Subject: Tethered drone for washing high-rise facades

Hello,

We make facade-cleaning equipment and sell it through specialist dealers, who train the crews and do the repairs. Scaffolds and rope teams are getting too dear for our customers. We want a tethered drone that washes facades with power and water from the ground, complete with its power unit and pressure washer. We expect to sell 100 systems a year. Factory cost should stay under 45,000 euros, and any tooling must pay for itself at that volume.

It should wash facades up to 80 m high and climb at 5 m/s. Hose and cable may hang from it with up to 30 kg, and take-off mass with everything attached must not exceed 95 kg. We need 15 L/min at 200 bar through M22 x 1.5 hose ends. The jet must start at least 0.8 m ahead of the area the rotors sweep, and the pilot must be able to tilt it through 40 degrees.

Sites give us 380 V three-phase: 40 kW for the power unit through a 125 A IEC 60309 inlet, and a 16 A socket for the washer. If ground power fails, the drone must fly for another 5 minutes. With one motor dead it must still land under control, and with all of them dead its fall must be slowed.

Packed, the aircraft must pass a 1.1 m door. The power unit should fit a space of 550 x 700 x 650 mm, be lifted by two people, and bear 50 kg of toolboxes on top. The whole system may weigh 200 kg. It works outdoors in spray, from 0 to 40 °C. Our 500 x 370 x 150 mm crate must ride on the aircraft; it holds up to 10 kg when parked and flies empty.

Dealers must be able to change a damaged rotor drive with hand tools.

Regards

# The design

## What has to fly, and what it takes

At 95 kg the rotors lift 932 N in hover. The jet pushes back with 0.25 kg/s x 200 m/s = 50 N, so the aircraft leans about 3 degrees into its work. Mass is the hard limit, because every metre of height adds cable and hose.

| Choice | Option | Result |
|---|---|---|
| Rotors | Eight in one ring | Least power, but 5.0 m across with 1.37 m rotors |
| | Four single | No controlled landing after a motor failure |
| | **Four coaxial pairs** | 3.6 m over the diagonal; about 40% more ideal power than the ring |
| Cable voltage | 400 V | For equal percentage loss, cores of 12.5 mm²; 15 kg more copper over 80 m |
| | **Up to 1,000 V** | Cores of 2 mm², 51 g/m |
| Frame | Moulded carbon | Lightest, but moulds and hand lay-up at 100 a year |
| | **Milled nodes in box tube** | Heavier, no moulds |
| Folding | All arms in one plane | 730 mm arms on nodes 578 mm apart would collide |
| | **Rear arms 77 mm higher** | Front arms fold down, rear arms up |

The cost aim decides the frame. It also costs kilograms, which the check shows.

## Rotors and motors

Each pair carries 233 N on a 1,374 mm disc. Ideal power is 233^1.5 / √(2 x 1.225 x 1.483) = 1.87 kW a pair, or 7.5 kW in all. With 70% rotor efficiency each motor gives 1.33 kW. At an estimated 1,500 rpm that is 8.5 N m, against 9 N m rated and 15 N m peak. If one motor dies, its partner needs about 12 N m: enough to land, not to go on working.

The motors are direct-drive outrunners at 48 rpm/V, so there is no gearbox to service. Two 6002 bearings carry each shaft. The foot bearing takes the thrust, and the other floats on a wave spring.

The blades swing on 10 mm pivots. With a 190 g blade balanced about 0.3 m from the shaft, 2,500 rpm pulls 0.19 x 0.3 x 262² = 3.9 kN, so the pivots are hardened and ground. Their shoulders are 0.7 mm longer than the blade stack, which leaves only a wave washer pressing on the blade.

## Arms that fold and stay open

At 300 N a rotor, the 50 x 46 mm carbon arm sees 600 N x 570 mm / 3,480 mm³ = 98 MPa where it leaves its root. The hinge faces close under a captive M8 screw. A sprung latch is the second hold, and a sensor sees the screw's tip only when it is home. The hinges lean 18 degrees in front and 26 behind, so that the folded arms pass each other.

## The lance

The rotors sweep to about 1.39 m ahead of the middle, so a nozzle under the nose would put them against the wall. A 30 x 26 mm carbon lance carries the nozzle to 2.32 m. Tilted 22.5 degrees, the jet pushes the tip up or down with 19 N. That is 43 N m at the front clamp, and the lance's own weight adds about 20 N m: 63,000 / 1,155 = 55 MPa. The first joint's ferrule sees about as much, and so does the tube beside its cable port. With carbon of 70 GPa the tip moves some 60 mm, which the pilot will notice.

The jet's line passes through the nozzle's pivot, so the servo, rated 0.5 N m with a peak of 1.2 N m, only bends the hose liner. Its 8 mm horn on a 14 mm crank gives about 0.9 N m there, and 2.1 N m at the peak.

Hose and cable hang from an eye 270 mm behind the middle, where their pull works against the lance's weight.

## Power from the ground

Hover takes about 14 kW from the cable, 14 A at 1,000 V. A 25 kW converter on board makes 58 V; 25,000 / 58 = 431 A, hence copper bars and 70 mm² leads. A 52.2 V, 30 Ah battery shares the bus through an ideal diode.

The winch turns at 750 rpm. On a nearly empty drum that is 12.5 x π x 0.156 = 6.1 m/s. Its 5 N m gives 50 N on the full drum. The level wind then needs 12.5 x 6 = 75 mm/s and has 80. Wound cable heats up; I estimate 95 °C with 90 m on the drum on a 30 °C day. The cable therefore has 200 °C insulation, and two thermometers watch it.

## Materials and processes

| Pieces | Material | Process and what it asks |
|---|---|---|
| Nodes, forks, arm roots, clamps | 6061-T6 | Milled; inside corners rounded for the cutter |
| Beams, posts, carriers, collars | 6063-T6 | Sawn from box tube or own extrusions |
| Trays, decks, keel, station case | 5052-H32 | Laser-cut, some bent; inside radius of one thickness |
| Motor bases, bells; shafts | 6061-T6; stainless 303 | Turned; related seats in one chucking where possible |
| Pod shells | PA6-GF30 | Injection-moulded, with draft; 800 a year share the moulds' cost |
| Nose, rear cover, nozzle head, hoods | ASA | Printed |
| Leg hoops; washer frame | 6063-T6; S235 | Bent tube |

Motors' electrical parts, controllers' electronics, blades, carbon tubes, converter, battery, rectifiers, pump, sensors and parachute are bought.

## Leads and hoses

Arm leads run through the hinges in a sleeve, with spare turns inside the tube that pay out as the arm folds. Each kind of lead on the power board has its own plug series. The power board and the signal board sit under sealed covers. Two separate feeds supply the flight controller.

## Building and repairing it

Nodes and beams are bonded and screwed first, then come legs, trays and bus box. Arms arrive complete and are pinned to their forks. Air module, battery, covers and lance follow. The station is built upward from its base, with the walls last.

To change a drive, the dealer takes off the hub and both pod shells, pulls the phase plug and undoes the four screws that hold the motor's plate. The motor then comes off with its leads. The arm's power plugs are thin enough to pass the hinge, should a whole arm need replacing.

## Check against the brief

- **30 kg hanging within 95 kg: missed.** The mass budget gives aircraft, lance and crate 70 kg, but I estimate 77.6 kg with the aluminium frame, and some 3 kg more for the leads: about 23 m of 10 mm² at 0.11 kg/m make 2.5 kg, and the 70 mm² leads 0.5 kg. That leaves 14.4 kg. For 30 kg the aircraft must lose 15.6 kg, and I see no cheap way. Would 16 kg do, the weight of 80 m of cable and filled hose?
- **80 m facade: missed, narrowly.** The drum holds 110 m, but cable and filled hose weigh about 0.2 kg/m, and 14.4 / 0.2 = 72 m. A 38 Ah battery would weigh 11.2 x 8/38 = 2.4 kg more and leave only 12 / 0.2 = 60 m. For 80 m the aircraft must still lose 16 - 14.4 = 1.6 kg, and where has to be worked out; then it must be weighed, and the battery's flight time and peak current tested.
- **5 m/s climb:** met by the winch, 6.1 m/s; climb in flight to be tested.
- **15 L/min at 200 bar: missed.** The water alone takes 5.0 kW from a 5.5 kW motor, so a pump below 91% efficiency would overload it. These are values at the pump, where the trade rates washers; 80 m of height alone takes 8 bar before the nozzle, and the hose takes more. At a usual 90% the pump needs 5.0 / 0.9 = 5.6 kW, so the motor must go up a size, to 7.5 kW, with a soft starter to spare the socket's breaker and with more room in deck and hood. With 0.7 for efficiency and power factor at that load it draws 5,600 / (√3 x 380 x 0.7) = 12 A. Scaled by power, the 29 kg motor gains 29 x 2/5.5 = 10.5 kg. Its frame size, the pump's height on it and the new deck and hood have to be worked out, and the washer then tested.
- **M22 x 1.5:** met.
- **Jet 0.8 m ahead of the rotors:** met, about 0.93 m.
- **40 degree tilt:** to be tested. The linkage allows 45, but the liner is stiff under 200 bar.
- **380 V, 40 kW, 125 A inlet; 16 A washer socket:** met, with two 20 kW rectifiers and a washer plug of its own. The aircraft can use 25 kW. The larger washer motor's start is to be tested.
- **5 minutes without ground power:** to be tested, also at 0 °C. The 30 Ah battery gives 1.57 kWh / 14 kW = 6.7 minutes, but only 5.4 on the usual 80% of its charge.
- **One motor dead:** to be tested.
- **Slowed fall:** to be tested. The two parachute bearers take 2,350 N each, 5 g on 95 kg.
- **1.1 m door:** about 960 mm folded; to be tested. The arms pass with about 2 mm at the blade holders, and the front ones must be guided by hand.
- **Power unit's space:** met as modelled, about 473 x 596 x 553 mm with the flap shut; the larger cable guides must keep within the 104 mm left in depth.
- **Lifted by two:** to be tested; there is a grip on each side.
- **50 kg on top:** met; a 200 mm strip of the lid sees about 64 MPa, or 80 MPa where the display's opening takes 80 mm of it, and 5052-H32 yields at 193 MPa.
- **200 kg system: missed, narrowly.** The budget has 166.8 kg, but I estimate about 178 kg without leads. 80 m of empty hose adds some 9 kg, the larger washer motor 10.5 kg, and the leads 3 kg in the aircraft and some 1.5 kg in station and washer: 202 kg, with the soft starter and the larger cable guides still to come. Where to save these kilograms has to be worked out.
- **Spray, 0 to 40 °C:** to be tested.
- **Crate, 10 kg parked:** met; about 18 MPa in the tray's walls, under a tenth of the same sheet alloy's yield.
- **Drive change with hand tools:** met; only screws and a plug have to be undone.
- **100 a year, 45,000 euros, tooling that pays for itself:** not costed. Sawn profiles, folded sheet and a single family of moulded pieces are meant to serve it, but parts, labour and the tools for mouldings and own extrusions must be priced at that volume before release.

Two more weak spots remain. The cable bends on an 18 mm radius at the station's slot and is a wearing part. Worn insulation at 1,000 V can kill, so the roller there and the eyelet behind it, whose lips are rounded to only 2.8 mm, must give way to larger guides, with the radius that the cable's maker allows for moving cable. Until then a safe way for the cable is missed: the maker has to name that radius, and roller, slot, flap and carriage have to be laid out round it. Some bent-up sheet edges need deburring by hand.

The model that follows still has the small roller and eyelet and the 5.5 kW washer motor with its deck and hood, and no soft starter. All of these must change before its release.

design.py (build123d, millimetres) builds the pieces and their assembly, and ends with product, the parts list, where each made piece names the folder of its shop programs. Its other words: bodies: what moves as one, the first standing still; joins: how the copies of a body hold; joints: a tree, each at 0 in the pose drawn; stops: copies that meet at the end of a range; loops: pins that close a linkage; couples: gears, screws, belts and cables; springs: their two ends; cables: drawn only; order: each copy with the way it comes from, and how far; show: about six seconds of the product at work; beside: lies by the product; carries: the load of its use; yearly: how many are made in a year; spec: the ratings, loads, sizes and flows of such a product; drives: what moves each axis; tools: tool points with their payload; balances: it walks, flies, swims or balances. Part 1 of 7:

FILE: design.py
"""Dual-tethered facade washing drone: coaxial octocopter with lance, ground station with winch, and pressure washer."""

import math
from collections import defaultdict, namedtuple
from functools import cache

from build123d import *


def sin(degrees):
    return math.sin(math.radians(degrees))


def cos(degrees):
    return math.cos(math.radians(degrees))


def tan(degrees):
    return math.tan(math.radians(degrees))


UP, DOWN, RIGHT, LEFT, BACK, AHEAD = (0, 0, 1), (0, 0, -1), (1, 0, 0), (-1, 0, 0), (0, 1, 0), (0, -1, 0)
SIDES = (-1, 1)

# Threads and fits
PITCH = {3: 0.5, 4: 0.7, 5: 0.8, 6: 1, 8: 1.25}
CLEARANCE = {3: 3.4, 4: 4.5, 5: 5.5, 6: 6.6, 8: 9}
TAPPING_D, TAPPING_PILOT, TAPPING_CLEAR = 3.5, 2.8, 3.9
PRESS, BEARING_GRIP, SLIP, BOND = 0.03, 0.02, 0.04, 0.1
DRILL_POINT = 118
MILL_R = 5.5  # inside corners of milled pieces
CLINCH_SHANK, GROMMET_WALL, SMALL_WAY, LARGE_WAY = 6.4, 2, 16, 26

# Centre frame
NODE_X, NODE_Y, NODE_H = 193, 289, 82
FRONT_Z, REAR_Z = 623, 700
BEAM_W, BEAM_H, BEAM_WALL, SLEEVE_D = 25, 50, 2, 8
BEAM_INSET, TONGUE_MID, TONGUE_W = 20, 80, 20.7
TONGUE_H, TONGUE_REACH, TONGUE_LEAD = 45.6, 50, 1
SIDE_X = NODE_X - BEAM_INSET
SIDE_SLOPE = math.degrees(math.atan2(REAR_Z - FRONT_Z, 2 * (NODE_Y - TONGUE_MID)))
SIDE_SPAN = (NODE_Y - TONGUE_MID) / cos(SIDE_SLOPE)
SIDE_OVERLAP, SIDE_SCREWS = 22, (0, 30)
CROSS_GAP, CROSS_SCREWS = 77, (88, 106)
NODE_SCREWS = [(-59, -22), (-59, 1), (-5, 33)]
NODE_WELL = [(-52, 6), (-52, -24.5), (-35, -24.5), (-35, -11), (-29, -1), (-40, 6)]
NODE_POCKET, NODE_POCKET_DEPTH = [*NODE_WELL[:4], (-14, 24), (-14, 43), (-26, 43), (-26, 32.5), (-42.5, 6)], 26
TONGUE_BORE, TONGUE_BORE_Z, TONGUE_BORE_L, CROSS_TONGUE_END = 14, 13, 55, 117
CABLE_WAY, BUNDLE_WAY, ROOT_WAY, NODE_WAY_L, SADDLE_Y = 24, 21, 30, 46, (-60, 80)

# Folding arms
ARM_ANGLE, ARM_LENGTH, ARM_FOLD = 32, 730, 115
HINGE_ROLL, FORK_TWIST = 22, 4  # a front hinge leans by their difference and a rear one by their sum, so that the folded arms pass each other
FORK_LENGTH, HINGE_W, HINGE_H = 45, 60, 66
PIN_OFFSET, PIN_D, PIN_GROOVE, CLIP_T = 30, 10, 8, 1
LUG_R, LUG_GAP, LUG_GAP_DEPTHS, HORN_R, LUG_RELIEF, RIB_DEPTH = 12, 39, (12, 32), 27, 18, 2.5
KNUCKLE_R, KNUCKLE_H = 10, 36
BUSH_D, BUSH_LENGTH, BUSH_FLANGE_D, BUSH_FLANGE = 13, 12, 17, 1.4
FORK_SCREWS = [(across, high) for across in (-16, 7) for high in (-22, 22)]
FORK_RELIEF = (-22, -24, 4.5)  # clears the leg plate
FORK_SCREW_SEAT, FORK_DOWELS, DOWEL_D, DOWEL_L = 30, (-20, 20), 5, 14
LOCK_AT, LOCK_LUG_W, LOCK_LUG_L, INSERT_D, INSERT_L = (-30, -23), 10, 24, 10, 12
LOCK_LENGTH, LOCK_THREAD, LOCK_WAIST, LOCK_WASHERS, LOCK_KEEPER, LOCK_TURNS = 68, 14, 6.2, 2, 8, 12
SENSOR_D, SENSOR_L, SENSOR_FLAT, SENSOR_GAP = 8, 16, 3, 0.8
ROOT_BLOCK, ROOT_STEP, ROOT_LENGTH, ROOT_FLOOR = 55, 125, 160, 22
ROOT_D, ROOT_END_D, ROOT_PIN_AT = 58, 55, 100
LATCH_PIVOT, LATCH_W, LATCH_LIFT, LATCH_PIN_D = (-24, 38), 12, 12, 4
LATCH_LEDGE, LATCH_BITE, LATCH_BELLY, LATCH_TAIL, LATCH_TOP = 20, 5, 34, 37, 47
LATCH_UNDERCUT, LATCH_PLAY, UNDERCUT_W, LATCH_POCKET_W = 10, 0.1, 6, 22
SPRING_AT, SPRING_D, SPRING_WIRE, SPRING_FLOOR, SPRING_FITTED, SPRING_FREE = -38, 7, 0.8, 27, 14, 19
TUBE_D, TUBE_WALL, TUBE_PAST_MOTOR, TUBE_PORT_D, TUBE_PIN_HOLE = 50, 2, 64, 16, 5.1
BREATHER_AT, BREATHER_D = 260, 5
CLASP_AT, CLASP_W, CLASP_BASE, CLASP_SEAT, CLASP_SCREWS = 143, 30, 38, 7, (-7, 7)
CLASP_BORE, CLASP_JAW, CLASP_MOUTH, CLASP_LIP = 54, 9, 59, 9
CLASP_FOOT_W, CLASP_FOOT_T, CLASP_HEEL, CLASP_HEEL_Z, CLASP_STRUT, CLASP_PAD, CLASP_KEY = 26, 9, 42, 29, 20, 12, 4
ARM_TUBE_LENGTH = ARM_LENGTH + TUBE_PAST_MOTOR - ROOT_FLOOR

# Motor pods
MOTOR_CANT = 4.5
POD_R, POD_BAND, POD_NECK_R, POD_HALF_H, POD_WALL = 92, 22, 62.5, 72, 2.5
SHROUD_X, SHROUD_W, SHROUD_H, SHROUD_EDGE_R = -80, 58, 76, 1.5 * POD_WALL
POD_SLOT_W, POD_SLOT_LEAN = 28, 4  # way of the phase leads; the mould shuts off on its edges
POD_BOSS_X, POD_BOSS_Z, POD_SCREW_SEAT = -34, 36, 4
POD_RIB_X, POD_RIB_T, POD_RIB_PLAY, POD_BOSS_ROOT = 34, 1.3, 0.2, 0.9
CLAMP_X, CLAMP_T, CLAMP_W, CLAMP_H, CLAMP_SLIT = 52, 10, 84, 88, 3
CLAMP_SCREW_Y, CLAMP_LUG, CLAMP_WAIST, CLAMP_CROWN = 48, 11, 33, 36
WIRE_D, PHASE_Y, PHASE_WAY, PHASE_Z, PHASE_PLUG_X = 6, 34.5, 7, (-9, 0, 9), (-43, -25, -8)
PLATE_T, PLATE_SCREW_Y, PLATE_EDGE = 4, 35.5, 7
MOTOR_SEAT = CLAMP_H / 2 + PLATE_T

# Motors, from their mounting face
STATOR_D, STATOR_STACK, STATOR_BORE, STATOR_Z, STATOR_SLOTS, MAGNETS = 100, 33, 44, 14, 24, 28
FOOT_D, FOOT_H, FOOT_PCD, FOOT_HUB_D, FOOT_LOBE_W = 72, 9, 60, 50, 12
BEARING_6002, BEARING_6004 = (15, 32, 9), (20, 42, 12)
BASE_H = STATOR_Z + STATOR_STACK
BELL_D, BELL_BORE, BELL_SKIRT, BELL_CEILING, BELL_TOP, BELL_BOSS, BELL_BOSS_D = 114, 110, 11, 54, 57, 63, 56
AIR_GAP, SHAFT_SEAT_D, SHAFT_COLLAR_D, SHAFT_PLAY, SHAFT_SHORT, SHAFT_CAP = 0.6, 14, 20, 0.01, 0.5, (6.4, 18, 1.6)
YOKE_GRIP = 0.08  # stays tight in the hot aluminium
STATOR_BOND, BEARING_FLOAT, BEARING_SPRING, BEARING_LIP, RACE_R = 0.06, 0.02, (26.5, 31.5, 1.5), 27, 9.5

# Hubs and blades
DISC_D, DISC_T, HUB_PCD = 165, 4, 36
PIVOT_R, PIVOT_D, PIVOT_STUD, PIVOT_LENGTH, PIVOT_THREAD = 48, 10, 8, 32, 12
WASHER_D, WAVE_WASHER, WAVE_GAP = 26, (10.5, 20, 0.5), 0.7
WASHER_T, BLADE_ROOT_T, BLADE_ROOT_R, WING_T, HUB_FLOOR = 1.6, 8, 15, 5, 4
HUB_BLOCK_W, HUB_BLOCK_L = 40, 64.6
BLADE_STACK = BLADE_ROOT_T + 2 * WASHER_T
HUB_GAP = BLADE_STACK + WAVE_GAP
BLADE_TOE, BLADE_EDGE = 2, 0.9
# Stations: distance from the pivot, leading edge, trailing edge, pitch in degrees, thickness, rise
BLADE = [(0, 14.8, -14.8, 0, 7.6, 0), (22, 15, -15, 0, 7.6, 0), (70, 17, -21, 6, 8.4, -0.5), (125, 28, -40, 17, 10, 0), (180, 33, -50, 18, 10, 1),
         (260, 31, -47, 15, 9, 3), (380, 26, -38, 12, 7.5, 8), (500, 20, -29, 9, 5.5, 15), (580, 14, -23, 8, 4, 21), (618, 5, -20, 7, 2.6, 24), (639, -7, -18, 7, 1.6, 26)]
HOLDER_AT, HOLDER_T, HOLDER_W, HOLDER_TOP, HOLDER_BOTTOM = 290, 25, 190, 125, -174
HOLDER_SLOTS, HOLDER_SLOT_W, HOLDER_SLOT_H = (97, -142), 170, 32
HOLDER_SLIT_X, HOLDER_SLIT_W, HOLDER_SLIT_H = -56, 18, 56  # as wide as the laser needs

# Speed controllers
ESC_AT, ESC_L, ESC_H, ESC_T, ESC_POCKET, ESC_SEAT = 136, 110, 68, 24, 12, 30
ESC_FINS, ESC_FIN_PITCH, ESC_GROOVE, ESC_FIN_H = 11, 7.6, 6, 9
ESC_SCREWS = [(x, y) for x in (-50, 50) for y in (-29.5, 29.5)]
ESC_SCREW_SEAT, ESC_PORT, ESC_LAMPS = 19, -14, (-10, 0, 10)
ESC_PLUG, ESC_SOCKET_H, ESC_PLUG_TAIL = 14, 8, 8
ESC_END_WALL, ESC_SIDE_WALL, ESC_CORNER = 6, 3, (12, 9.5)  # the corners stay solid round the screws
ESC_GROOVE_X = [3 + (k - ESC_FINS // 2) * ESC_FIN_PITCH for k in range(ESC_FINS)]

# Landing gear
LEG_D, LEG_WALL, LEG_BEND_R, LEG_LEAN, LEG_RAKE = 28, 1.5, 90, 7, 13.5
SKID_X, SKID_Y, SKID_Z = 246, 445, 15
LEG_PLATE_T, SOCKET_D, SOCKET_WALL, SOCKET_LENGTH, SOCKET_BOLT, LEG_SHORT = 5, 35, 3.4, 62, 42, 8
LEG_TILT = math.degrees(math.acos(cos(LEG_LEAN) * cos(LEG_RAKE)))
SOCKET_TWIST = math.degrees(math.atan2(tan(LEG_LEAN), sin(LEG_RAKE)))
BRACE_Z, BRACE_D, BRACE_WALL, BRACE_START, BRACE_BOLT = 236, 20, 1.5, 20, 52
BRACE_X = SKID_X - (BRACE_Z - SKID_Z) * tan(LEG_LEAN)
TEE_SKEW = math.degrees(math.asin(sin(LEG_LEAN) * cos(LEG_RAKE)))
TEE_D, TEE_H, TEE_BOSS_D, TEE_REACH, TEE_WEB, TEE_SCREWS = 36, 70, 28, 62, 18, [(24, 23), (24, -18)]
ANTENNA_Z, GUARD_Z = 472, 138
CRATE_W, CRATE_D, CRATE_H, CRATE_Y, CRATE_SCREW_X = 500, 372, 150, 24, 150
DRAIN_D, DRAINS = 16, [(x * 175, y * 130) for x in SIDES for y in SIDES]
TRAY_T, TRAY_D, TIE_Y, TRAY_WINDOW_X, TRAY_WINDOW_Y = 2, 386, (-120, 150), (12, 210), (15, 160)
TRAY_Z = SKID_Z + LEG_D / 2

# Battery bay
BAY_T, BAY_Z, BAY_FRONT, BAY_REAR, BAY_BOLTS = 2, 533, -172, 238, (-146, 0, 146)
BAY_WINDOWS = [(-135, 45, -68, 8), (-75, 75, 76, 202)]  # in the floor, under air module and battery
BAY_X = SIDE_X - BEAM_W / 2
BAY_FLOOR = BAY_Z + BAY_T
BULKHEAD_TOP, BULKHEAD_LOW_BOLT, RAIL_SCREW_X, RAIL_H = 736, 562, 120, 24
BUS_Z, BUS_L, BUS_W, BUS_T, BUS_ROW, BUS_SEAT = 579, 276, 25, 4, 18, 16
BOX_L, BOX_W, BOX_WALL, BOX_FIXING_X, BOX_RIB_X, LID_SCREW_X, LID_SCREW_Y = 296, 85, 4, 70, (55, 95), (45, 132), 37.5
SEAL_T, SEAL_GAP, SEAL_STOP_D = 3, 2, 5.5
ARM_TERMINAL_X, TERMINAL_SIZE, TERMINAL_NOSE, BUS_PLUG = {-1: (45, 65), 1: (85, 105)}, (16, 20, 16), (13, 7), (7, 12, 22)
FEED_X, BATTERY_FEED_X, SOCKET_BODY, FEED_SOCKET_L, SIDE_SOCKET_END, LEAD_D = 22, 128, 22, 28, 160, 14
POWER_PIN, POWER_PLUG_D, POWER_PLUG_L, POWER_TAIL, POWER_TAIL_L = (14, 16), 26, 32, 20, 30
BATTERY_PLUG_AT, BATTERY_PLUG_TILT, ISOLATOR_Y, ISOLATOR_SIZE, ISOLATOR_SCREW_Z = (112, 596), 25, -40, (36, 100, 42), 547
TETHER_SWITCH_Z, TETHER_SWITCH_SIZE, TETHER_SWITCH_SCREWS = 703, (100, 42, 42), [(-38, 694), (38, 694)]
MODULE_FEEDS, MODULE_SOCKET_L, CONVERTER_FRONT = {-1: (-100, 55), 1: (100, 95)}, 36, -72
MODULE_Y, MODULE_D, MODULE_H, MODULE_L, MODULE_WALL, MODULE_END_T, MODULE_FOOT = -12, 196, 240, 296, 3, 2, 4
MODULE_PORTS = [(-89, 13), (89, 13), (89, 231), (-89, 190)]
MODULE_FEET = [(x, y) for x in (-125, 125) for y in (-70, 70)]
MODULE_WINDOW_X, MODULE_WINDOW_Z, WINDOW_R = (8, 132), (28, 216), 12
MODULE_FAN, MODULE_FAN_T, MODULE_FAN_Z, CONVERTER_SCREWS, TETHER_PORT = 92, 38, 182, [(-50, 50), (50, 50)], (85, 0)
CONVERTER_Z, SINK_FINS, SINK_PITCH, SINK_FIN_T, SINK_L = (34, 110), 26, 4.4, 1.2, 200
DUCT_W, DUCT_T, DUCT_FLOOR, DUCT_ROOF = 118, 2, 128, 230
SPIGOT_D, SPIGOT_L, SPIGOT_RING, SPIGOT_GROOVE = 21.6, 24, (18, 2), (18.4, 2.7, 17)
MODULE_DRAIN_D, MODULE_DRAINS = 8, [(x * 136, y * 50) for x in SIDES for y in SIDES]
BATTERY_Y, BATTERY_W, BATTERY_D, BATTERY_H, BATTERY_SCREW_Z = 164, 308, 140, 271, 60

# Nose: half outlines at each height, from the middle of the front to the rear edge
NOSE = {520: [(62, -440), (82, -448), (134, -418), (150, -370), (152, -338), (150, -280), (140, -192)],
        558: [(62, -468), (78, -478), (144, -445), (164, -388), (170, -338), (172, -280), (160, -192)],
        632: [(60, -492), (75, -498), (146, -476), (174, -402), (186, -338), (194, -280), (178, -192)],
        668: [(58, -484), (73, -490), (143, -468), (174, -398), (186, -338), (197, -280), (176, -192)],
        682: [(56, -458), (72, -461), (128, -440), (160, -388), (175, -336), (186, -278), (171, -192)],
        716: [(48, -420), (62, -416), (88, -382), (110, -343), (128, -303), (148, -255), (157, -192)]}
NOSE_WALL, NOSE_SEAM, NOSE_BACK, NOSE_SILL, CHIN_W, CHIN_TOP = 3, 632, -338, 668, 144, 551
NOSE_BOSSES, CHIN_BOSSES = [(112, -385), (135, -226)], [(84, -358), (84, -420)]
NOSE_EYE, NOSE_EYE_D, NOSE_VENT, NOSE_VENT_PITCH, NOSE_FACING = (159, -436, 650), 14, (179, -372, 650), 11, (0.93, -0.36, 0)
CHIN_TAB_AT, CHIN_TAB_FACING, CHIN_TAB_SIZE = (110, -439, 529), (0.41, -0.71, -0.57), (44, 13)
LAMP_AT, LAMP_FACING, LAMP_L, LAMP_H = (109, -484, 650), (0.29, -0.93, 0.21), 58, 26
STEREO_AT, STEREO_D = (66, -456, 694), 17
CHEEK_AT, CHEEK_SIZE = (177, -381, 602), (62, 54, 20)
RADAR_Y, RADAR_D, RADAR_BASE_TOP, RADAR_TOP, RADAR_SCREW = -372, 110, 743, 856, 25
DECK_T, DECK_WAY = 3, (72, -322)
FRONT_DECK_Z, REAR_DECK_Z = FRONT_Z + NODE_H / 2, REAR_Z + NODE_H / 2
CHIN_T, CHIN_Z, CHIN_BOLT_X, LIP_SCREW_X, LIP_SCREW_UP = 2, 518, 66, 40, 13
GUSSET_T, GUSSET_TOE, GUSSET_BAND, GUSSET_WALL_Z, GUSSET_FLOOR_Y = 10, -420, 11, (542, 568), (-328, -395)
GIMBAL_Y, GIMBAL_Z, GIMBAL_SCREW_X = -418, 483, 25
CONTROLLER_Y, CONTROLLER_SCREW_X = -366, 45
POWER_BOARD, SIGNAL_BOARD, BOARD_T, BOARD_EDGE, STANDOFF_H, STANDOFF_D = (100, 96), (100, 56), 1.6, 4.5, 8, 4.2
POWER_BOARD_Z, SIGNAL_BOARD_Y, PLUG_H = 587, -246, 6
GAP_PAD, GAP_PAD_Y = (84, 38, 7), 1
COVER_GAP, COVER_WALL, COVER_TOP, COVER_ROOF, GLAND_Z, GLAND_H, GLAND_PITCH = 1, 4, 33, 2.4, 24, 8, 4.5
GLAND_SQUEEZE, GLAND_GRIP = 0.4, 0.4  # an insert stands so far beyond its window, and its holes are so much thinner than their leads
# Each board's leads, in the order of the holes in its left and right gland, and where their plugs stand
POWER_LEADS = {-1: ("minus B", "plus B", "sensors", "left lamp"), 1: ("minus A", "plus A", "avionics A", "right lamp", "avionics B")}
POWER_PLUGS = {"minus B": (-33, -40), "plus B": (-29, -40), "minus A": (29, -40), "plus A": (33, -40), "sensors": (-30, 41), "left lamp": (-6, 41), "avionics B": (6, 41), "right lamp": (19, 41), "avionics A": (32, 41)}
SIGNAL_LEADS = {-1: ("switch 3", "switch 2", "arm 3", "arm 2", "upper motors", "front radar", "parachute", "left RTK", "supply"),
                1: ("switch 4", "switch 1", "arm 4", "arm 1", "lower motors", "rail", "rear radar", "right RTK", "controller")}
SIGNAL_PLUGS = {name: (side * (36 - 8 * k), -11) if k < 5 else (side * (10 * k - 45), 13) for side, names in SIGNAL_LEADS.items() for k, name in enumerate(names)}
THIN_LEADS = ("switch", "arm", "RTK", "parachute", "rear radar", "lamp")  # 2.5 across, the others 3
RTK_AT, RTK_TOP, RTK_D, RTK_SCREW = (163, 276), 842, 38, 29
CHUTE_Y, CHUTE_SIZE, REAR_COVER_SIZE, REAR_BOSS_X = 408, (210, 136, 54), (276, 166, 50), 120
CHUTE_WELL, CHUTE_WELL_R = (96, 122, 150), 15
CHUTE_SCREWS, CHUTE_JAW, CHUTE_LUG_Z = {-46: 32, 46: 12}, 16, 17  # each screw's place, and the bearer's depth there
SHACKLE_D, SHACKLE_W, SHACKLE_L = 8, 16, 32

# Lance, measured along it from under the middle of the aircraft
LANCE_Z, LANCE_DROOP, LANCE_D, LANCE_WALL = 428, 1.9, 30, 2
LANCE_JOINTS = (243, -553, -1460, -2086)
KEEL_CLAMPS, KEEL_T, KEEL_SCREW_X, ANCHOR_AT, SERVO_WIRE_Y = (45, 200), 4, (-12, -28), (270, 487), -310
BEARER_Y, BEARER_W, BEARER_H, BEARER_SCREW_X = (25, 218), 16, 16, 150
FERRULE_L, INLET_SCREW_AT, WIRE_PORT_D = 160, 9, 7
VALVE_L, VALVE_SEAT_AT, VALVE_COIL_D, VALVE_COIL_END = 60, 28, 36, 66
COLLAR_L, COLLAR_D, COLLAR_EAR, COLLAR_EAR_T, COLLAR_GAP, COLLAR_SCREW, COLLAR_SCREW_PITCH = 56, 38, 32, 7, 1, 25.5, 32
FLANGE_W, FLANGE_H, FLANGE_T, FLANGE_SPIGOT, FLANGE_SCREW, LINER_WAY = 72, 54, 6, 32, (30, 7), 16
HEAD_W, HEAD_H, HEAD_PIVOT, HEAD_WALL, HEAD_FLANGE_T, HEAD_CHAMFER, HEAD_CHEEK = 48, 50, 158, 3, 4, 5, 4.5
HEAD_POSTS = [(-15, 14.5), (-15, -14.5), (-134, -17.5)]
SWIVEL_W, SWIVEL_NOSE, SWIVEL_TAIL, SWIVEL_WEB, TRUNNION_D, NOZZLE_SWEEP = 22, 20, 7, 6, 5, 45
SERVO_AT, SERVO_SCREWS, HORN, CRANK, ROD_EYE, ROD_T = (-49, -12), (-46, -28), 8, 14, 4.5, 2
ROD_X, ROD_LENGTH = SWIVEL_W / 2 + 0.2, math.hypot(HEAD_PIVOT + SERVO_AT[0], CRANK - HORN - SERVO_AT[1])
COUPLER_L, NOZZLE_L, NOZZLE_NECK = 40, 16, 2

# Ground station
STATION_AT, STATION_TURN, STATION_CLEAR = (1408, 10), -2, 320
CASE_W, CASE_D, CASE_H = 465, 500, 550
RUBBER_FOOT_H, FLOOR_T, LID_T, PANEL_T, POST_BAND, RELIEF_DEPTH = 5, 4, 6, 2.5, 12, 0.8
CASE_FLOOR, CASE_CEILING = RUBBER_FOOT_H + FLOOR_T, CASE_H - LID_T
POST_PORT, POST_SCREW, CLEAT_LEG, CLEAT_T, CLEAT_L, CLEAT_SCREW = 9, 24.5, 30, 4, 24, 19
PANEL_SCREW_Z = (CASE_FLOOR + CLEAT_SCREW, (CASE_FLOOR + CASE_CEILING) / 2, CASE_CEILING - CLEAT_SCREW)
VENT, VENT_PITCH, VENT_Z, VENT_SLOT, VENT_SLOT_PITCH = 77, 89, 293, 5.5, 11
VENT_X = [(k - 1.5) * VENT_PITCH for k in range(4)]
RIB_W, RIB_X = 35, (107, 160)
LID_EDGE_R, LID_FRONT_SCREW_Y, LID_FIELD_SCREWS = 3, -214, [(40, -85), (40, 55)]
SLOT_W, SLOT_Z, SLOT_H, FLAP_GAP, FLAP_HINGE_X, FLAP_HINGE_R = 334, 75, 85, 1.5, 115, 3
FLAP_W, FLAP_TOP, EDGE_GUARD_D = 326, 54, 7
SLOT_TAB_X, SLOT_TAB_H, SEAM_W, SEAM_BRIDGE = (98, 148), 4, 5, 15
GRIP_Z, GRIP_W, GRIP_H, DISPLAY_Y, DISPLAY_W, DISPLAY_D = 444, 104, 66, 160, 112, 80
STOP_AT, INLET_AT, REAR_VENT_Z, EARTH_AT, PANEL_EARTH_AT, BASE_EARTH_AT = (140, 490), (-110, 75), 400, (85, 214), (-20, 110), (70, 170)
BREAKER_AT, BREAKER_SIZE, BREAKER_NOSE, BREAKER_SCREW_Z = (-110, 190), (72, 86, 60), 45, 33
CHEEK_X, CHEEK_T, CHEEK_TOP, CHEEK_Y, CHEEK_SCREW_X, CHEEK_SCREW_Y = 165, 3, 345, (-216, 230), 183, (-170, 180)
SHELF_TAB_X, SHELF_TAB_SCREW_Z, SHELF_TAB_EDGE = (-170, -70), 298, 15
DRUM_AT, DRUM_W, DRUM_D, DRUM_CORE_D, DRUM_WALL, DRUM_FLANGE_T, PACK_D = (20, 185), 300, 280, 150, 3, 5, 202
DRUM_FACING, BARREL_SEAT, BARREL_SEAT_W, DRUM_VENT_D, DRUM_VENT_PCD, THERMOMETER_H = 1, 1.5, 7, 28, 102, 20
STUB_FLANGE_D, STUB_FLANGE_T, STUB_PCD, STUB_END, STUB_BORE, STUB_PIN = 65, 7, 50, 215, 12, 209
HOUSING_D, HOUSING_PCD, HOUSING_T, HOUSING_LIP = 90, 76, 6, 36
WINCH_MOTOR_AT, WINCH_MOTOR_PCD, BELT_X, BELT_W, BELT_PITCH, BELT_TEETH, BELT_TAKE_UP = (184, 63), 70, 186, 15, 5, (80, 20), 3
GUIDE_RODS, GUIDE_ROD_D, LEAD_AT, LEAD, CARRIAGE_W, EYE_Z, TRAVERSE = [(-204, 112), (-204, 84)], 10, (-172, 98), 8, 30, 128, 148
ROLLER_AT, ROLLER_D, EYELET_D, BARREL_PORT, BARREL_PORT_D = (-238, 144), 30, 14, 100, 12
PROBE_D, PROBE_L = 6, 14
CARRIAGE_BACK, MAGNET_D, MAGNET_T, MAGNET_AT, HOME_GAP, HOME_SIZE = -150, 5, 2, (-10, 104), 2, (12, 14, 22)
WINCH_SHAFT_D, WINCH_SHAFT_L, WINCH_KEY, PULLEY_HUB = 14, 30, (5, 20), 16  # the 60 mm servo's standard shaft end
RECTIFIER_X, RECTIFIER_Y, RECTIFIER_SIZE, RISER_AT, RISER_D, CORE_D = 86, -40, (166, 340, 130), (85, 178), 32, 8
SWITCHGEAR = {"Contactor": ((-16, 178), (122, 55, 120)), "Control supply": ((-147, 187), (55, 84, 90)), "Winch drive": ((147, 183), (54, 90, 150))}
FILTER_AT, FILTER_SIZE, FILTER_FOOT, FILTER_SCREWS = (-45, 190), (180, 80, 130), 5, [(-55, -30), (65, 30)]
GUARD_RADII, GUARD_WALL, GUARD_EAR_T, GUARD_SCREWS = (67, 41), 2.4, 4, [(110, -62), (110, 62), (-52, -55)]
CASE_FAN, FAN_T = 80, 25
VENT_HOOD_W, VENT_HOOD_D, VENT_HOOD_Z, VENT_HOOD_WALL, VENT_HOOD_RIM = 354, 40, (326, 446), 2.5, 12
LID_SEAL_W, BASE_DRAINS = 37, [(x * 140, y * 205) for x in SIDES for y in SIDES]

# Pressure washer
WASHER_AT, WASHER_CLEAR = (2345, 0), 60
CART_X, BOW_X, CART_D, CART_WALL, CART_BEND_R, HANDLE_D = 197, 180, 25, 1.4, 45, 21.3
CART_SIDE = [(232, 545), (232, 145.5), (-65, 145.5), (-128, 22), (-264, 22), (-310, 348)]
HANDLE_SIDE = [(232, 455), (232, 840), (303, 972)]
HANDLE_BOLTS, HOOK_D, HOOK_Z, SIDE_HOOK_Z, CART_FOOT_Y = (476, 522), 8, 680, 872, -200
WHEEL_D, WHEEL_W, WHEEL_X, AXLE_Y, AXLE_D = 250, 50, 241, 165, 16
CART_DECK_Z, CART_DECK_T, HOOD_BASE_T, HOOD_Z, HOOD_WALL = 158, 2.5, 2, 240, 3
PUMP_MOTOR_Z, PUMP_MOTOR_D, PUMP_FACE, PUMP_PCD = 255, 176, -22, 150
PUMP_MOTOR_BOLTS = [(x, y) for x in (-75, 75) for y in (20, 120)]
HOOD = {240: [(132, -64), (160, 12), (160, 232), (128, 245)], 400: [(132, -56), (154, 45), (150, 205), (124, 222)],
        480: [(120, -28), (134, 50), (131, 185), (111, 210)], 520: [(106, 18), (113, 60), (111, 175), (98, 205)]}
HOOD_BROW = {338: [(79, -110), (140, -68), (140, 30), (60, 31)], 395: [(79, -106), (140, -62), (140, 30), (60, 31)],
             431: [(70, -94), (130, -52), (132, 30), (60, 31)], 478: [(60, -40), (116, -30), (118, 30), (60, 31)]}
HOOD_FIELD, HOOD_FIELD_DEPTH = (75, 160, 413, 456), 0.6
HOOD_SCREWS = [(x, y) for x in (-167, 167) for y in (40, 205)]
SWITCH_Y, HOOD_WELL = 120, 26
PLUG_AT, PLUG_D = (130, 560), 62
PUMP_OUTLET, PUMP_INLET, UNLOADER_AT = (135, -165, 262), (122, -150, 214), (118, -160, 300)


# ---------------------------------------------------------------- Sketch and hole helpers

Bore = namedtuple("Bore", "at along d depth blind tap pitch ream flat", defaults=(False, 0, 0, False, False))
Fold = namedtuple("Fold", "plane path t")


def clear(at, along, m, depth):
    return Bore(at, along, CLEARANCE[m], depth)


def tapped(at, along, m, depth, blind=False, pitch=None):
    pitch = pitch or PITCH[m]
    return Bore(at, along, round((m - pitch) * 20) / 20, depth, blind, m, pitch)


def reamed(at, along, d, depth, blind=False):
    return Bore(at, along, d, depth, blind, ream=True)


def seat(at, along, d, depth):
    """A counterbore or other flat-bottomed hole."""
    return Bore(at, along, d, depth, True, flat=True)


def drilled_depth(hole):
    """How deep the drill's full diameter goes: past the thread in a blind hole."""
    return hole.depth + (3 * hole.pitch if hole.blind else 0)


def drill(holes):
    """Cuts the holes into the part that is being built."""
    for hole in holes:
        mouth, depth = Plane(hole.at, z_dir=hole.along), drilled_depth(hole)
        tools = [Solid.make_cylinder((hole.tap or hole.d) / 2, hole.depth, mouth)]
        if hole.blind and hole.tap:
            tools.append(Solid.make_cylinder(hole.d / 2, depth - hole.depth, mouth.offset(hole.depth)))
        if hole.blind and not hole.flat:
            tools.append(Solid.make_cone(hole.d / 2, 0, hole.d / 2 / tan(DRILL_POINT / 2), mouth.offset(depth)))
        add(tools, mode=Mode.SUBTRACT)


def polar(r, degrees):
    return r * cos(degrees), r * sin(degrees)


def cable_way(at, along, bore, depth):
    """The hole for a grommet."""
    return Bore(at, along, bore + 2 * GROMMET_WALL, depth)


def circle_of(pcd, count, start=45):
    return [polar(pcd / 2, start + k * 360 / count) for k in range(count)]


def rounded_path(points, radii, closed):
    """Straights through the points, with an arc of the given radius at each corner."""
    points, corners = [Vector(p) for p in points], []
    for k, (here, r) in enumerate(zip(points, radii)):
        if not r or not closed and k in (0, len(points) - 1):
            corners.append((here, None, here))
            continue
        a, b = (points[k - 1] - here).normalized(), (points[(k + 1) % len(points)] - here).normalized()
        half = a.get_angle(b) / 2
        corners.append((here + a * (r / tan(half)), here + (a + b).normalized() * (r / sin(half) - r), here + b * (r / tan(half))))
    edges = []
    for k, (start, middle, end) in enumerate(corners):
        if middle is not None:
            edges.append(Edge.make_three_point_arc(start, middle, end))
        following = corners[(k + 1) % len(corners)][0]
        if (closed or k < len(corners) - 1) and (following - end).length > 1e-6:
            edges.append(Edge.make_line(end, following))
    return Wire(edges)


def outline(points, plane=Plane.XY, r=0):
    """A face through corners (x, y) or (x, y, radius), looking along the plane's normal."""
    face = Face(rounded_path([p[:2] for p in points], [p[2] if len(p) > 2 else r for p in points], True))
    return plane * (face if face.normal_at().Z > 0 else -face)


def oblong(x0, x1, y0, y1, plane=Plane.XY, r=0):
    return outline([(x0, y0), (x1, y0), (x1, y1), (x0, y1)], plane, r)


def disc(d, at=(0, 0), plane=Plane.XY):
    return plane * Face(Wire.make_circle(d / 2, Plane((*at, 0))))


def both_sides(half):
    """A right half outline, closed by its mirror image."""
    return [*half, *((-p[0], *p[1:]) for p in reversed(half))]


def beside(path, distance, closed=False):
    """The corners of a line that runs at a distance to the left of the path."""
    points, out = [Vector(p[:2]) for p in path], []
    for k, here in enumerate(points):
        ways = [b - a for a, b, there in ((points[k - 1], here, closed or k), (here, points[(k + 1) % len(points)], closed or k < len(points) - 1)) if there]
        a, b = (Vector(-w.Y, w.X).normalized() for w in (ways[0], ways[-1]))
        out.append(tuple(here + (a + b) * (distance / (1 + a.dot(b))))[:2])
    return out


def turns_left(path, k):
    a, b, c = (Vector(p) for p in path[k - 1:k + 2])
    return (b - a).cross(c - b).Z > 0


def bent_section(fold):
    """The section of a sheet along its middle line; each bend has one thickness as its inside radius."""
    faces = [[(*p, 0 if k in (0, len(fold.path) - 1) else fold.t * (1 if turns_left(fold.path, k) == (side > 0) else 2))
              for k, p in enumerate(beside(fold.path, side * fold.t / 2))] for side in SIDES]
    return outline(faces[0] + faces[1][::-1], fold.plane)


def turned(profile):
    """Revolves a profile of (radius, z) about z, in the part that is being built."""
    revolve(outline(profile, Plane.XZ), Axis.Z)


def rod(d, start, along, length, mode=Mode.ADD):
    add(Solid.make_cylinder(d / 2, length, Plane(start, z_dir=along)), mode=mode)


def tube_along(points, radius, d, wall=0):
    """Sweeps round stock along a bent centre line, in the part that is being built."""
    start = Plane(points[0], z_dir=Vector(points[1]) - Vector(points[0]))
    section = Face(Wire.make_circle(d / 2, start), [Wire.make_circle(d / 2 - wall, start)] if wall else [])
    sweep(section, rounded_path(points, [radius] * len(points), False))


def faceted(rows, wall=0, r=5, open_ends=(0, 0)):
    """A solid through half outlines at several heights; with a wall, the room inside it."""
    heights, faces = sorted(rows), []
    for k, z in enumerate(heights):
        lean = max(math.dist(a, b) / abs(z - other) for other in heights[max(k - 1, 0):k + 2] if other != z for a, b in zip(rows[z], rows[other]))
        corners = beside(both_sides(rows[z]), wall * min(math.hypot(1, lean), 2), closed=True)
        shift = (-1 if open_ends[0] else wall) if k == 0 else (1 if open_ends[1] else -wall) if z == heights[-1] else 0
        faces.append(outline(corners, Plane.XY.offset(z + (shift if wall else 0)), r - wall / 2))
    return Solid.make_loft([f.outer_wire() for f in faces], ruled=True)


def across_x(x):
    """The plane that holds (y, z) at x and looks along +x."""
    return Plane.YZ.offset(x)


def across_y(y):
    """The plane that holds (x, z) at y and looks along -y."""
    return Plane.XZ.offset(-y)


def level(z):
    return Plane.XY.offset(z)


def block(x0, x1, y0, y1, z0, z1, r=0, mode=Mode.ADD):
    """Extrudes an oblong upward, in the part that is being built."""
    extrude(oblong(x0, x1, y0, y1, level(z0), r), z1 - z0, mode=mode)


def mirrored(part, plane):
    with BuildPart() as other:
        add(part.mirror(plane))
    return other.part


# ---------------------------------------------------------------- Centre frame

ARM_WAY, FOLD_WAY = Vector(cos(ARM_ANGLE), -sin(ARM_ANGLE)), Vector(sin(ARM_ANGLE), cos(ARM_ANGLE))
NODE_FACE = Plane((0, 0, 0), x_dir=ARM_WAY, z_dir=UP).location * Rot(X=-HINGE_ROLL)
SIDE_SCREW_OFFSETS = [polar(run, SIDE_SLOPE) for run in SIDE_SCREWS]
SIDE_TONGUE = Plane((0, TONGUE_MID, 0), x_dir=(0, cos(SIDE_SLOPE), sin(SIDE_SLOPE)), z_dir=RIGHT)


def node_holes(hand):
    into = tuple(-ARM_WAY)
    on_face = [(NODE_FACE * Pos(0, across, high)).position for across, high in FORK_SCREWS]
    dowels = [(NODE_FACE * Pos(0, across, 0)).position for across in FORK_DOWELS]
    tongue_ends, down_slope = [SIDE_TONGUE.from_local_coords((TONGUE_REACH, s * TONGUE_BORE_Z, -BEAM_INSET)) for s in SIDES], -SIDE_TONGUE.x_dir
    return [Bore((0, 0, 0), into, CABLE_WAY, 52),
            *(reamed((p.X, p.Y, hand * p.Z), into, DOWEL_D - PRESS, DOWEL_L / 2 + 1, blind=True) for p in dowels),
            *(tapped((p.X, p.Y, hand * p.Z), into, 6, 17, blind=True) for p in on_face),
            *(tapped((x, y, s * NODE_H / 2), (0, 0, -s), 6, 11, blind=True) for x, y in NODE_SCREWS for s in SIDES),
            *(tapped((TONGUE_W / 2 - BEAM_INSET, TONGUE_MID + y, hand * z), LEFT, 6, TONGUE_W) for y, z in SIDE_SCREW_OFFSETS),
            *(tapped((-x, TONGUE_W / 2, 0), AHEAD, 6, TONGUE_W) for x in CROSS_SCREWS),
            *(Bore((p.X, p.Y, hand * p.Z), (0, down_slope.Y, hand * down_slope.Z), TONGUE_BORE, TONGUE_BORE_L, True) for p in tongue_ends),
            *(Bore((-CROSS_TONGUE_END, 0, s * TONGUE_BORE_Z), RIGHT, TONGUE_BORE, TONGUE_BORE_L, True) for s in SIDES)]


def make_frame_node_a():
    """Corner of the frame: a face for the hinge fork, and a tongue that fills the bore of each beam, which stops on its shoulder and is bonded and screwed.
    A pocket above and one below the cable way, a well that drains the upper one into the lower, and two bores in each tongue make it light."""
    half, high, face = TONGUE_W / 2, TONGUE_H / 2, FOLD_WAY * 36
    tongue_end, shoulder = TONGUE_MID + TONGUE_REACH + 5, CROSS_GAP - 7
    outside, inside = half - BEAM_INSET, -half - BEAM_INSET
    corners = [(-face.X, -face.Y), (face.X, face.Y), (outside, 48, 6), (outside, tongue_end - 14), (outside - TONGUE_LEAD, tongue_end), (inside + TONGUE_LEAD, tongue_end),
               (inside, tongue_end - 14), (inside, 34, 6), (-45, half, 6), (3 - CROSS_TONGUE_END, half), (-CROSS_TONGUE_END, half - TONGUE_LEAD),
               (-CROSS_TONGUE_END, TONGUE_LEAD - half), (3 - CROSS_TONGUE_END, -half), (-shoulder, -half, 6), (-shoulder, -face.Y, 5)]
    with BuildPart() as node:
        extrude(outline(corners), NODE_H / 2, both=True)
        for s in SIDES:
            waste = [(-SIDE_OVERLAP, high), (TONGUE_REACH - 3, high), (TONGUE_REACH, high - TONGUE_LEAD), (TONGUE_REACH, 0), (90, 0), (90, 70), (-SIDE_OVERLAP, 70)]
            extrude(outline([(run, s * z) for run, z in waste], SIDE_TONGUE), 40, both=True, mode=Mode.SUBTRACT)
            extrude(disc(2 * MILL_R, (MILL_R - SIDE_OVERLAP, s * high), SIDE_TONGUE), 40, both=True, mode=Mode.SUBTRACT)  # relief, so that the beam reaches the shoulder
            extrude(oblong(-130, -shoulder, -30, 30, level(s * high)), NODE_H, (0, 0, s), mode=Mode.SUBTRACT)
            extrude(outline(NODE_POCKET, level(s * NODE_H / 2), MILL_R), NODE_POCKET_DEPTH, (0, 0, -s), mode=Mode.SUBTRACT)
        extrude(outline(NODE_WELL, r=MILL_R), NODE_H / 2, both=True, mode=Mode.SUBTRACT)
        drill(node_holes(1))
    return node.part


def make_frame_node_b():
    return mirrored(make_frame_node_a(), Plane.XY)


def box_tube(length):
    """Beam stock along y, in the part that is being built."""
    extrude(oblong(-BEAM_W / 2, BEAM_W / 2, -BEAM_H / 2, BEAM_H / 2, Plane.XZ), length / 2, both=True)
    extrude(oblong(BEAM_WALL - BEAM_W / 2, BEAM_W / 2 - BEAM_WALL, BEAM_WALL - BEAM_H / 2, BEAM_H / 2 - BEAM_WALL, Plane.XZ), length / 2, both=True, mode=Mode.SUBTRACT)


def side_beam_z(y):
    return (FRONT_Z + REAR_Z) / 2 + y * tan(SIDE_SLOPE)


SIDE_BEAM_L, CROSS_BEAM_L = 2 * (SIDE_SPAN + SIDE_OVERLAP), 2 * (NODE_X - CROSS_GAP)
SIDE_SCREW_Y = [end * (SIDE_SPAN - run) for end in SIDES for run in SIDE_SCREWS]
CROSS_SCREW_Y = [end * (NODE_X - x) for end in SIDES for x in CROSS_SCREWS]


def beam_holes(screws, bolts):
    """The tongues' screws pass both walls; each bolt has a sleeve that stands on the far wall."""
    return [*(clear((BEAM_W / 2, y, 0), LEFT, 6, BEAM_W) for y in screws), *(Bore((BEAM_W / 2, y, 0), LEFT, SLEEVE_D + 0.2, BEAM_WALL) for y in bolts),
            *(clear((-BEAM_W / 2, y, 0), RIGHT, 5, BEAM_WALL) for y in bolts)]


SIDE_BEAM_HOLES, CROSS_BEAM_HOLES = beam_holes(SIDE_SCREW_Y, [y / cos(SIDE_SLOPE) for y in BAY_BOLTS]), beam_holes(CROSS_SCREW_Y, [s * CHIN_BOLT_X for s in SIDES])


def make_side_beam():
    with BuildPart() as beam:
        box_tube(SIDE_BEAM_L)
        drill(SIDE_BEAM_HOLES)
    return beam.part


def make_cross_beam():
    with BuildPart() as beam:
        box_tube(CROSS_BEAM_L)
        drill(CROSS_BEAM_HOLES)
    return beam.part


# ---------------------------------------------------------------- Arm hinges: x along the arm from the abutting faces, z along the pin

SENSOR_X = ROOT_BLOCK - LOCK_LENGTH - SENSOR_GAP - SENSOR_FLAT


def on_foot(hand, across, high=0):
    """A place (y, z) of the node's pattern on the foot of a fork."""
    return hand * (across * cos(FORK_TWIST) + high * sin(FORK_TWIST)), high * cos(FORK_TWIST) - across * sin(FORK_TWIST)

def fork_holes(hand):
    return [Bore((0, 0, 0), LEFT, CABLE_WAY, FORK_LENGTH),
            *(reamed((-FORK_LENGTH, *on_foot(hand, y)), RIGHT, DOWEL_D + PRESS, DOWEL_L / 2 + 1, blind=True) for y in FORK_DOWELS),
            seat((SENSOR_X, hand * LOCK_AT[0], -HINGE_H / 2), UP, SENSOR_D + BOND, SENSOR_L),
            *(seat((0, *on_foot(hand, *at)), LEFT, 11, FORK_SCREW_SEAT) for at in FORK_SCREWS),
            *(clear((-FORK_SCREW_SEAT, *on_foot(hand, *at)), LEFT, 6, FORK_LENGTH - FORK_SCREW_SEAT) for at in FORK_SCREWS),
            tapped((0, hand * LOCK_AT[0], LOCK_AT[1]), LEFT, INSERT_D, INSERT_L + 2, True, PITCH[8]),
            reamed((0, hand * PIN_OFFSET, HINGE_H / 2), DOWN, PIN_D, HINGE_H),
            reamed((LATCH_PIVOT[0], LATCH_W, LATCH_PIVOT[1]), AHEAD, LATCH_PIN_D - PRESS, 2 * LATCH_W),
            seat((SPRING_AT, 0, HINGE_H / 2), DOWN, SPRING_D + 0.5, HINGE_H / 2 - SPRING_FLOOR)]


def sharp_edges_near(part, x, y):
    return part.edges().filter_by(Axis.Z).filter_by(lambda e: math.dist(tuple(e.center())[:2], (x, y)) < 0.1)


@cache
def make_hinge_fork_a():
    """Two lugs carry the pin; their horn stops the folded arm, two ears carry the latch, and a boss takes the lock screw."""
    half = HINGE_W / 2
    horn_x, horn_y = polar(HORN_R, ARM_FOLD)
    root_x, root_y = polar(LUG_R, ARM_FOLD)
    with BuildPart() as fork:
        extrude(outline([(-FORK_LENGTH, -half), (0, -half), (0, PIN_OFFSET), (horn_x, PIN_OFFSET + horn_y), (-21, PIN_OFFSET + horn_y - 4, 3), (-26, half, 6), (-FORK_LENGTH, half)]), HINGE_H / 2, both=True)
        extrude(disc(2 * LUG_R, (0, PIN_OFFSET)), HINGE_H / 2, both=True)
        fillet(sharp_edges_near(fork, 0, PIN_OFFSET - LUG_R) + sharp_edges_near(fork, root_x, PIN_OFFSET + root_y), MILL_R)
        boss = [(0, -half - LOCK_LUG_W), (0, 0), (-FORK_LENGTH, 0), (-FORK_LENGTH, -half), (-LOCK_LUG_L, -half, MILL_R), (-LOCK_LUG_L, -half - LOCK_LUG_W, 2)]
        extrude(outline(boss), -HINGE_H / 2)
        block(-2 * FORK_LENGTH, FORK_RELIEF[0], -HINGE_W, FORK_RELIEF[1], -HINGE_H / 2, FORK_RELIEF[2] - HINGE_H / 2, MILL_R, Mode.SUBTRACT)
        extrude(oblong(0, 70, -LUG_GAP / 2, LUG_GAP / 2, across_x(0)), 20, mode=Mode.SUBTRACT)
        for edge, depth in zip((14.5, half), LUG_GAP_DEPTHS):
            extrude(oblong(edge, 70, -LUG_GAP / 2, LUG_GAP / 2, across_x(-depth), MILL_R), depth, mode=Mode.SUBTRACT)
        for s in SIDES:
            block(LATCH_PIVOT[0] - 8, LATCH_PIVOT[0] + 8, s * (LATCH_W / 2 + 0.2), s * LATCH_W, HINGE_H / 2, LATCH_TOP, 1.5)
        drill(fork_holes(1))
    return fork.part


def make_hinge_fork_b():
    return mirrored(make_hinge_fork_a(), Plane.XZ)


ROOT_SLEEVE = [(0, ROOT_FLOOR), ((TUBE_D + BOND) / 2, ROOT_FLOOR), ((TUBE_D + BOND) / 2, ROOT_LENGTH - 0.5), (TUBE_D / 2 + 0.5, ROOT_LENGTH),
               (ROOT_END_D / 2 - 0.5, ROOT_LENGTH), (ROOT_END_D / 2, ROOT_LENGTH - 0.5), (ROOT_END_D / 2, ROOT_STEP + 1.5), (ROOT_D / 2, ROOT_STEP), (ROOT_D / 2, ROOT_BLOCK)]


UNDERCUT = Plane((LATCH_LEDGE, 0, HINGE_H / 2), x_dir=(cos(LATCH_UNDERCUT), 0, -sin(LATCH_UNDERCUT)), z_dir=(sin(LATCH_UNDERCUT), 0, cos(LATCH_UNDERCUT)))


def root_holes(hand):
    """The lock screw is wound in through the short thread at the far end of its hole, which then keeps it captive."""
    lock_y, lock_z, keeper = hand * LOCK_AT[0], LOCK_AT[1], ROOT_BLOCK - LOCK_KEEPER
    return [Bore((0, 0, 0), RIGHT, ROOT_WAY, ROOT_FLOOR), reamed((0, hand * PIN_OFFSET, KNUCKLE_H / 2), DOWN, BUSH_D, KNUCKLE_H),
            Bore((0, lock_y, lock_z), RIGHT, CLEARANCE[8], keeper, blind=True), tapped((keeper, lock_y, lock_z), RIGHT, 8, LOCK_KEEPER),
            *(tapped((ROOT_PIN_AT, *on_foot(hand, 0, s * ROOT_D / 2)), (0, *on_foot(hand, 0, -s)), 5, 5) for s in SIDES)]


@cache
def make_arm_root_a():
    """The knuckle turns between the fork's lugs, the lock screw draws the far lower corner home, and the arm tube is bonded and pinned in the sleeve."""
    half = HINGE_W / 2
    ribs = [[(24, 25), (50, 25), (37, 5)], [(24, -25), (50, -25), (37, -5)], [(22, 22), (35, 0), (22, -22)], [(52, 22), (39, 0), (52, -22)]]
    with BuildPart() as root:
        extrude(oblong(0, ROOT_BLOCK, -half, half), HINGE_H / 2, both=True)
        extrude(disc(2 * KNUCKLE_R, (0, PIN_OFFSET)), HINGE_H / 2, both=True)
        fillet(sharp_edges_near(root, 0, PIN_OFFSET - KNUCKLE_R) + sharp_edges_near(root, KNUCKLE_R, PIN_OFFSET), MILL_R)
        block(0, ROOT_BLOCK, -half - LOCK_LUG_W, -half, -HINGE_H / 2, 0)
        for s in SIDES:
            extrude(disc(2 * LUG_RELIEF, (0, PIN_OFFSET), level(s * KNUCKLE_H / 2)), HINGE_H, (0, 0, s), mode=Mode.SUBTRACT)
        block(LATCH_LEDGE, LATCH_LEDGE + 16, -LATCH_POCKET_W / 2, LATCH_POCKET_W / 2, HINGE_H / 2 - LATCH_BITE, HINGE_H, 3.5, Mode.SUBTRACT)
        extrude(oblong(0, UNDERCUT_W, -LATCH_POCKET_W / 2, LATCH_POCKET_W / 2, UNDERCUT.offset(-LATCH_BITE), UNDERCUT_W / 2), 2 * LATCH_BITE, mode=Mode.SUBTRACT)
        for pocket in ribs:
            extrude(outline(pocket, across_y(half), 2), RIB_DEPTH, mode=Mode.SUBTRACT)
        revolve(outline([(x, r) for r, x in [(0, ROOT_BLOCK), (0, ROOT_LENGTH), *ROOT_SLEEVE[4:]]]), Axis.X)
        revolve(outline([(x, r) for r, x in [*ROOT_SLEEVE[:4], (0, ROOT_LENGTH)]]), Axis.X, mode=Mode.SUBTRACT)
        drill(root_holes(1))
    return root.part


def make_arm_root_b():
    return mirrored(make_arm_root_a(), Plane.XZ)


BUSH = [((PIN_D + SLIP) / 2, BUSH_FLANGE), (BUSH_FLANGE_D / 2, BUSH_FLANGE), (BUSH_FLANGE_D / 2, 0), ((BUSH_D + PRESS) / 2, 0),
        ((BUSH_D + PRESS) / 2, 0.5 - BUSH_LENGTH), (BUSH_D / 2 - 0.3, -BUSH_LENGTH), ((PIN_D + SLIP) / 2, -BUSH_LENGTH)]


def make_hinge_bush():
    with BuildPart() as bush:
        turned(BUSH)
    return bush.part


LATCH_HOLES = [Bore((LATCH_PIVOT[0], LATCH_W / 2, LATCH_PIVOT[1]), AHEAD, LATCH_PIN_D + 0.1, LATCH_W),
               seat((SPRING_AT, 0, LATCH_TAIL), UP, SPRING_D + 0.5, SPRING_FLOOR + SPRING_FITTED - LATCH_TAIL)]


def make_latch():
    """Second hold of the open arm: its tooth hooks under the leaning ledge of the root, so that a pull draws it in; the closing arm lifts it by the ramp."""
    tip = HINGE_H / 2 - LATCH_BITE + 0.3
    heel, toe = ((LATCH_LEDGE + LATCH_PLAY + (z - HINGE_H / 2) * tan(LATCH_UNDERCUT), z) for z in (LATCH_TAIL, tip))
    with BuildPart() as latch:
        extrude(outline([(-43, LATCH_TAIL), (-32, LATCH_TAIL, 3.5), (-26, LATCH_BELLY, 4), (-16, LATCH_BELLY, 4), (-6, LATCH_TAIL, 8), (*heel, 3.2), toe, (24, tip), (35, 38, 8), (44, 48, 8), (60, 48, 1.5), (60, 52, 1.5),
                         (38, 53, 16), (22, 46, 20), (-24, LATCH_TOP, 30), (-43, 45, 2)], Plane.XZ), LATCH_W / 2, both=True)
        drill(LATCH_HOLES)
    return latch.part


def make_latch_spring():
    with BuildPart() as spring:
        turned([(SPRING_D / 2 - SPRING_WIRE, 0), (SPRING_D / 2, 0), (SPRING_D / 2, SPRING_FITTED), (SPRING_D / 2 - SPRING_WIRE, SPRING_FITTED)])
    return spring.part


def make_hinge_pin():
    """Clevis pin with a groove for its clip."""
    r, groove = (PIN_D - SLIP / 2) / 2, -HINGE_H - 0.05
    with BuildPart() as pin:
        turned([(0, 3), (7, 3), (8, 2), (8, 0), (r, 0), (r, groove), (PIN_GROOVE / 2, groove), (PIN_GROOVE / 2, groove - 1.05), (r, groove - 1.05), (r, groove - 3), (r - 1, groove - 4), (0, groove - 4)])
    return pin.part


def make_lock_screw():
    """Captive screw with a waisted shank; a pair of wedge-lock washers is rolled on under its head."""
    (wide, high), waist, end = HEADS["ISO4762"][8], LOCK_WAIST / 2, LOCK_THREAD - LOCK_LENGTH
    with BuildPart() as screw:
        turned([(0, -LOCK_LENGTH), (3.4, -LOCK_LENGTH), (4, 0.6 - LOCK_LENGTH), (4, end), (waist, end + 1), (waist, 0), (6.75, 0), (6.75, LOCK_WASHERS),
                (wide / 2, LOCK_WASHERS), (wide / 2, LOCK_WASHERS + high, 0.8), (0, LOCK_WASHERS + high)])
        extrude(outline(circle_of(6.9, 6), level(LOCK_WASHERS + high)), -high / 2, mode=Mode.SUBTRACT)
    return screw.part


def make_lock_sensor():
    """Its flat faces the tip of the lock screw, and loses it when the screw is half a turn back."""
    with BuildPart() as sensor:
        rod(SENSOR_D, (0, 0, -2), UP, SENSOR_L + 2)
        block(SENSOR_FLAT, SENSOR_D, -SENSOR_D, SENSOR_D, 4, SENSOR_L, mode=Mode.SUBTRACT)
    return sensor.part


def make_cable_funnel():
    """The sleeved bundle slides through it as the arm folds."""
    r = (ROOT_WAY - BOND) / 2
    with BuildPart() as funnel:
        turned([(r - 0.8, 0), (r, 0), (r, ROOT_FLOOR - 1), (r - 1.5, ROOT_FLOOR - 1), (r - 3.5, ROOT_FLOOR - 6, 8), (r - 3.5, 8, 12)])
    return funnel.part


def make_arm_clasp():
    """Its two jaws snap past the folded arm's root and hold it at the hinge's stop; a pull of about 70 N frees it again."""
    wide, (x, y) = CLASP_BORE / 2 + CLASP_JAW, polar(CLASP_BORE / 2, CLASP_MOUTH)
    with BuildPart() as clasp:
        extrude(outline([(-CLASP_BASE, -wide / 2, 5), (wide / 2 - CLASP_BASE, -wide, 16), (x + CLASP_LIP, -wide, 3), (x + CLASP_LIP, wide, 3), (wide / 2 - CLASP_BASE, wide, 16), (-CLASP_BASE, wide / 2, 5)]), CLASP_W / 2, both=True)
        extrude([disc(CLASP_BORE), outline([(x - 1, -y), (x + 1, -y), (x + CLASP_LIP, -y - CLASP_LIP * tan(40)), (x + CLASP_LIP, y + CLASP_LIP * tan(40)), (x + 1, y), (x - 1, y)])], CLASP_W / 2, both=True, mode=Mode.SUBTRACT)
        drill(hole for z in CLASP_SCREWS for hole in (Bore((-CLASP_BASE, 0, z), RIGHT, TAPPING_CLEAR, CLASP_SEAT), seat((0, 0, z), LEFT, 8, CLASP_BASE - CLASP_SEAT)))
    return clasp.part


def clasp_foot(side, end):
    """On the outer face of a side beam, at a bolt of the bay."""
    y = end * max(BAY_BOLTS)
    return Pos(side * (SIDE_X + BEAM_W / 2), y, side_beam_z(y)) * Rot(X=SIDE_SLOPE)


def clasp_bracket(end):
    """Two lips key its foot on the right side beam; a strut on its heel carries the clasp's pad."""
    clasp, half, high = clasp_foot(1, end).inverse() * clasp_place(1, end), CLASP_FOOT_W / 2, BEAM_H / 2 + CLASP_KEY
    pad = Plane(clasp * facing((-CLASP_BASE, 0, 0), RIGHT, (0, 0, -end)))
    with BuildPart() as bracket:
        extrude(oblong(-CLASP_KEY, CLASP_FOOT_T, -high, high, Plane.XZ, 1.5), half, both=True)
        block(-CLASP_KEY, 0, -half, half, -BEAM_H / 2 - 0.2, BEAM_H / 2 + 0.2, mode=Mode.SUBTRACT)
        extrude(oblong(-CLASP_HEEL / 2, CLASP_HEEL / 2, end * CLASP_HEEL_Z - CLASP_HEEL / 2, end * CLASP_HEEL_Z + CLASP_HEEL / 2, Plane.YZ, 4), CLASP_FOOT_T)
        head = oblong(-CLASP_W / 2, CLASP_W / 2, -CLASP_STRUT / 2, CLASP_STRUT / 2, pad.offset(-CLASP_PAD))
        strut = Solid.extrude(head, 2 * (Vector(CLASP_FOOT_T, 0, end * CLASP_HEEL_Z) - head.center()))
        add(strut.split(across_x(CLASP_FOOT_T), Keep.TOP))
        extrude(head, CLASP_PAD)
        drill([clear((0, 0, 0), RIGHT, 5, CLASP_FOOT_T), *(seat(tuple(pad.from_local_coords((x, 0))), tuple(-pad.z_dir), TAPPING_PILOT, 10) for x in CLASP_SCREWS)])
    return bracket.part


def make_front_right_bracket():
    return clasp_bracket(-1)


def make_front_left_bracket():
    return mirrored(clasp_bracket(-1), Plane.YZ)


def make_rear_right_bracket():
    return clasp_bracket(1)
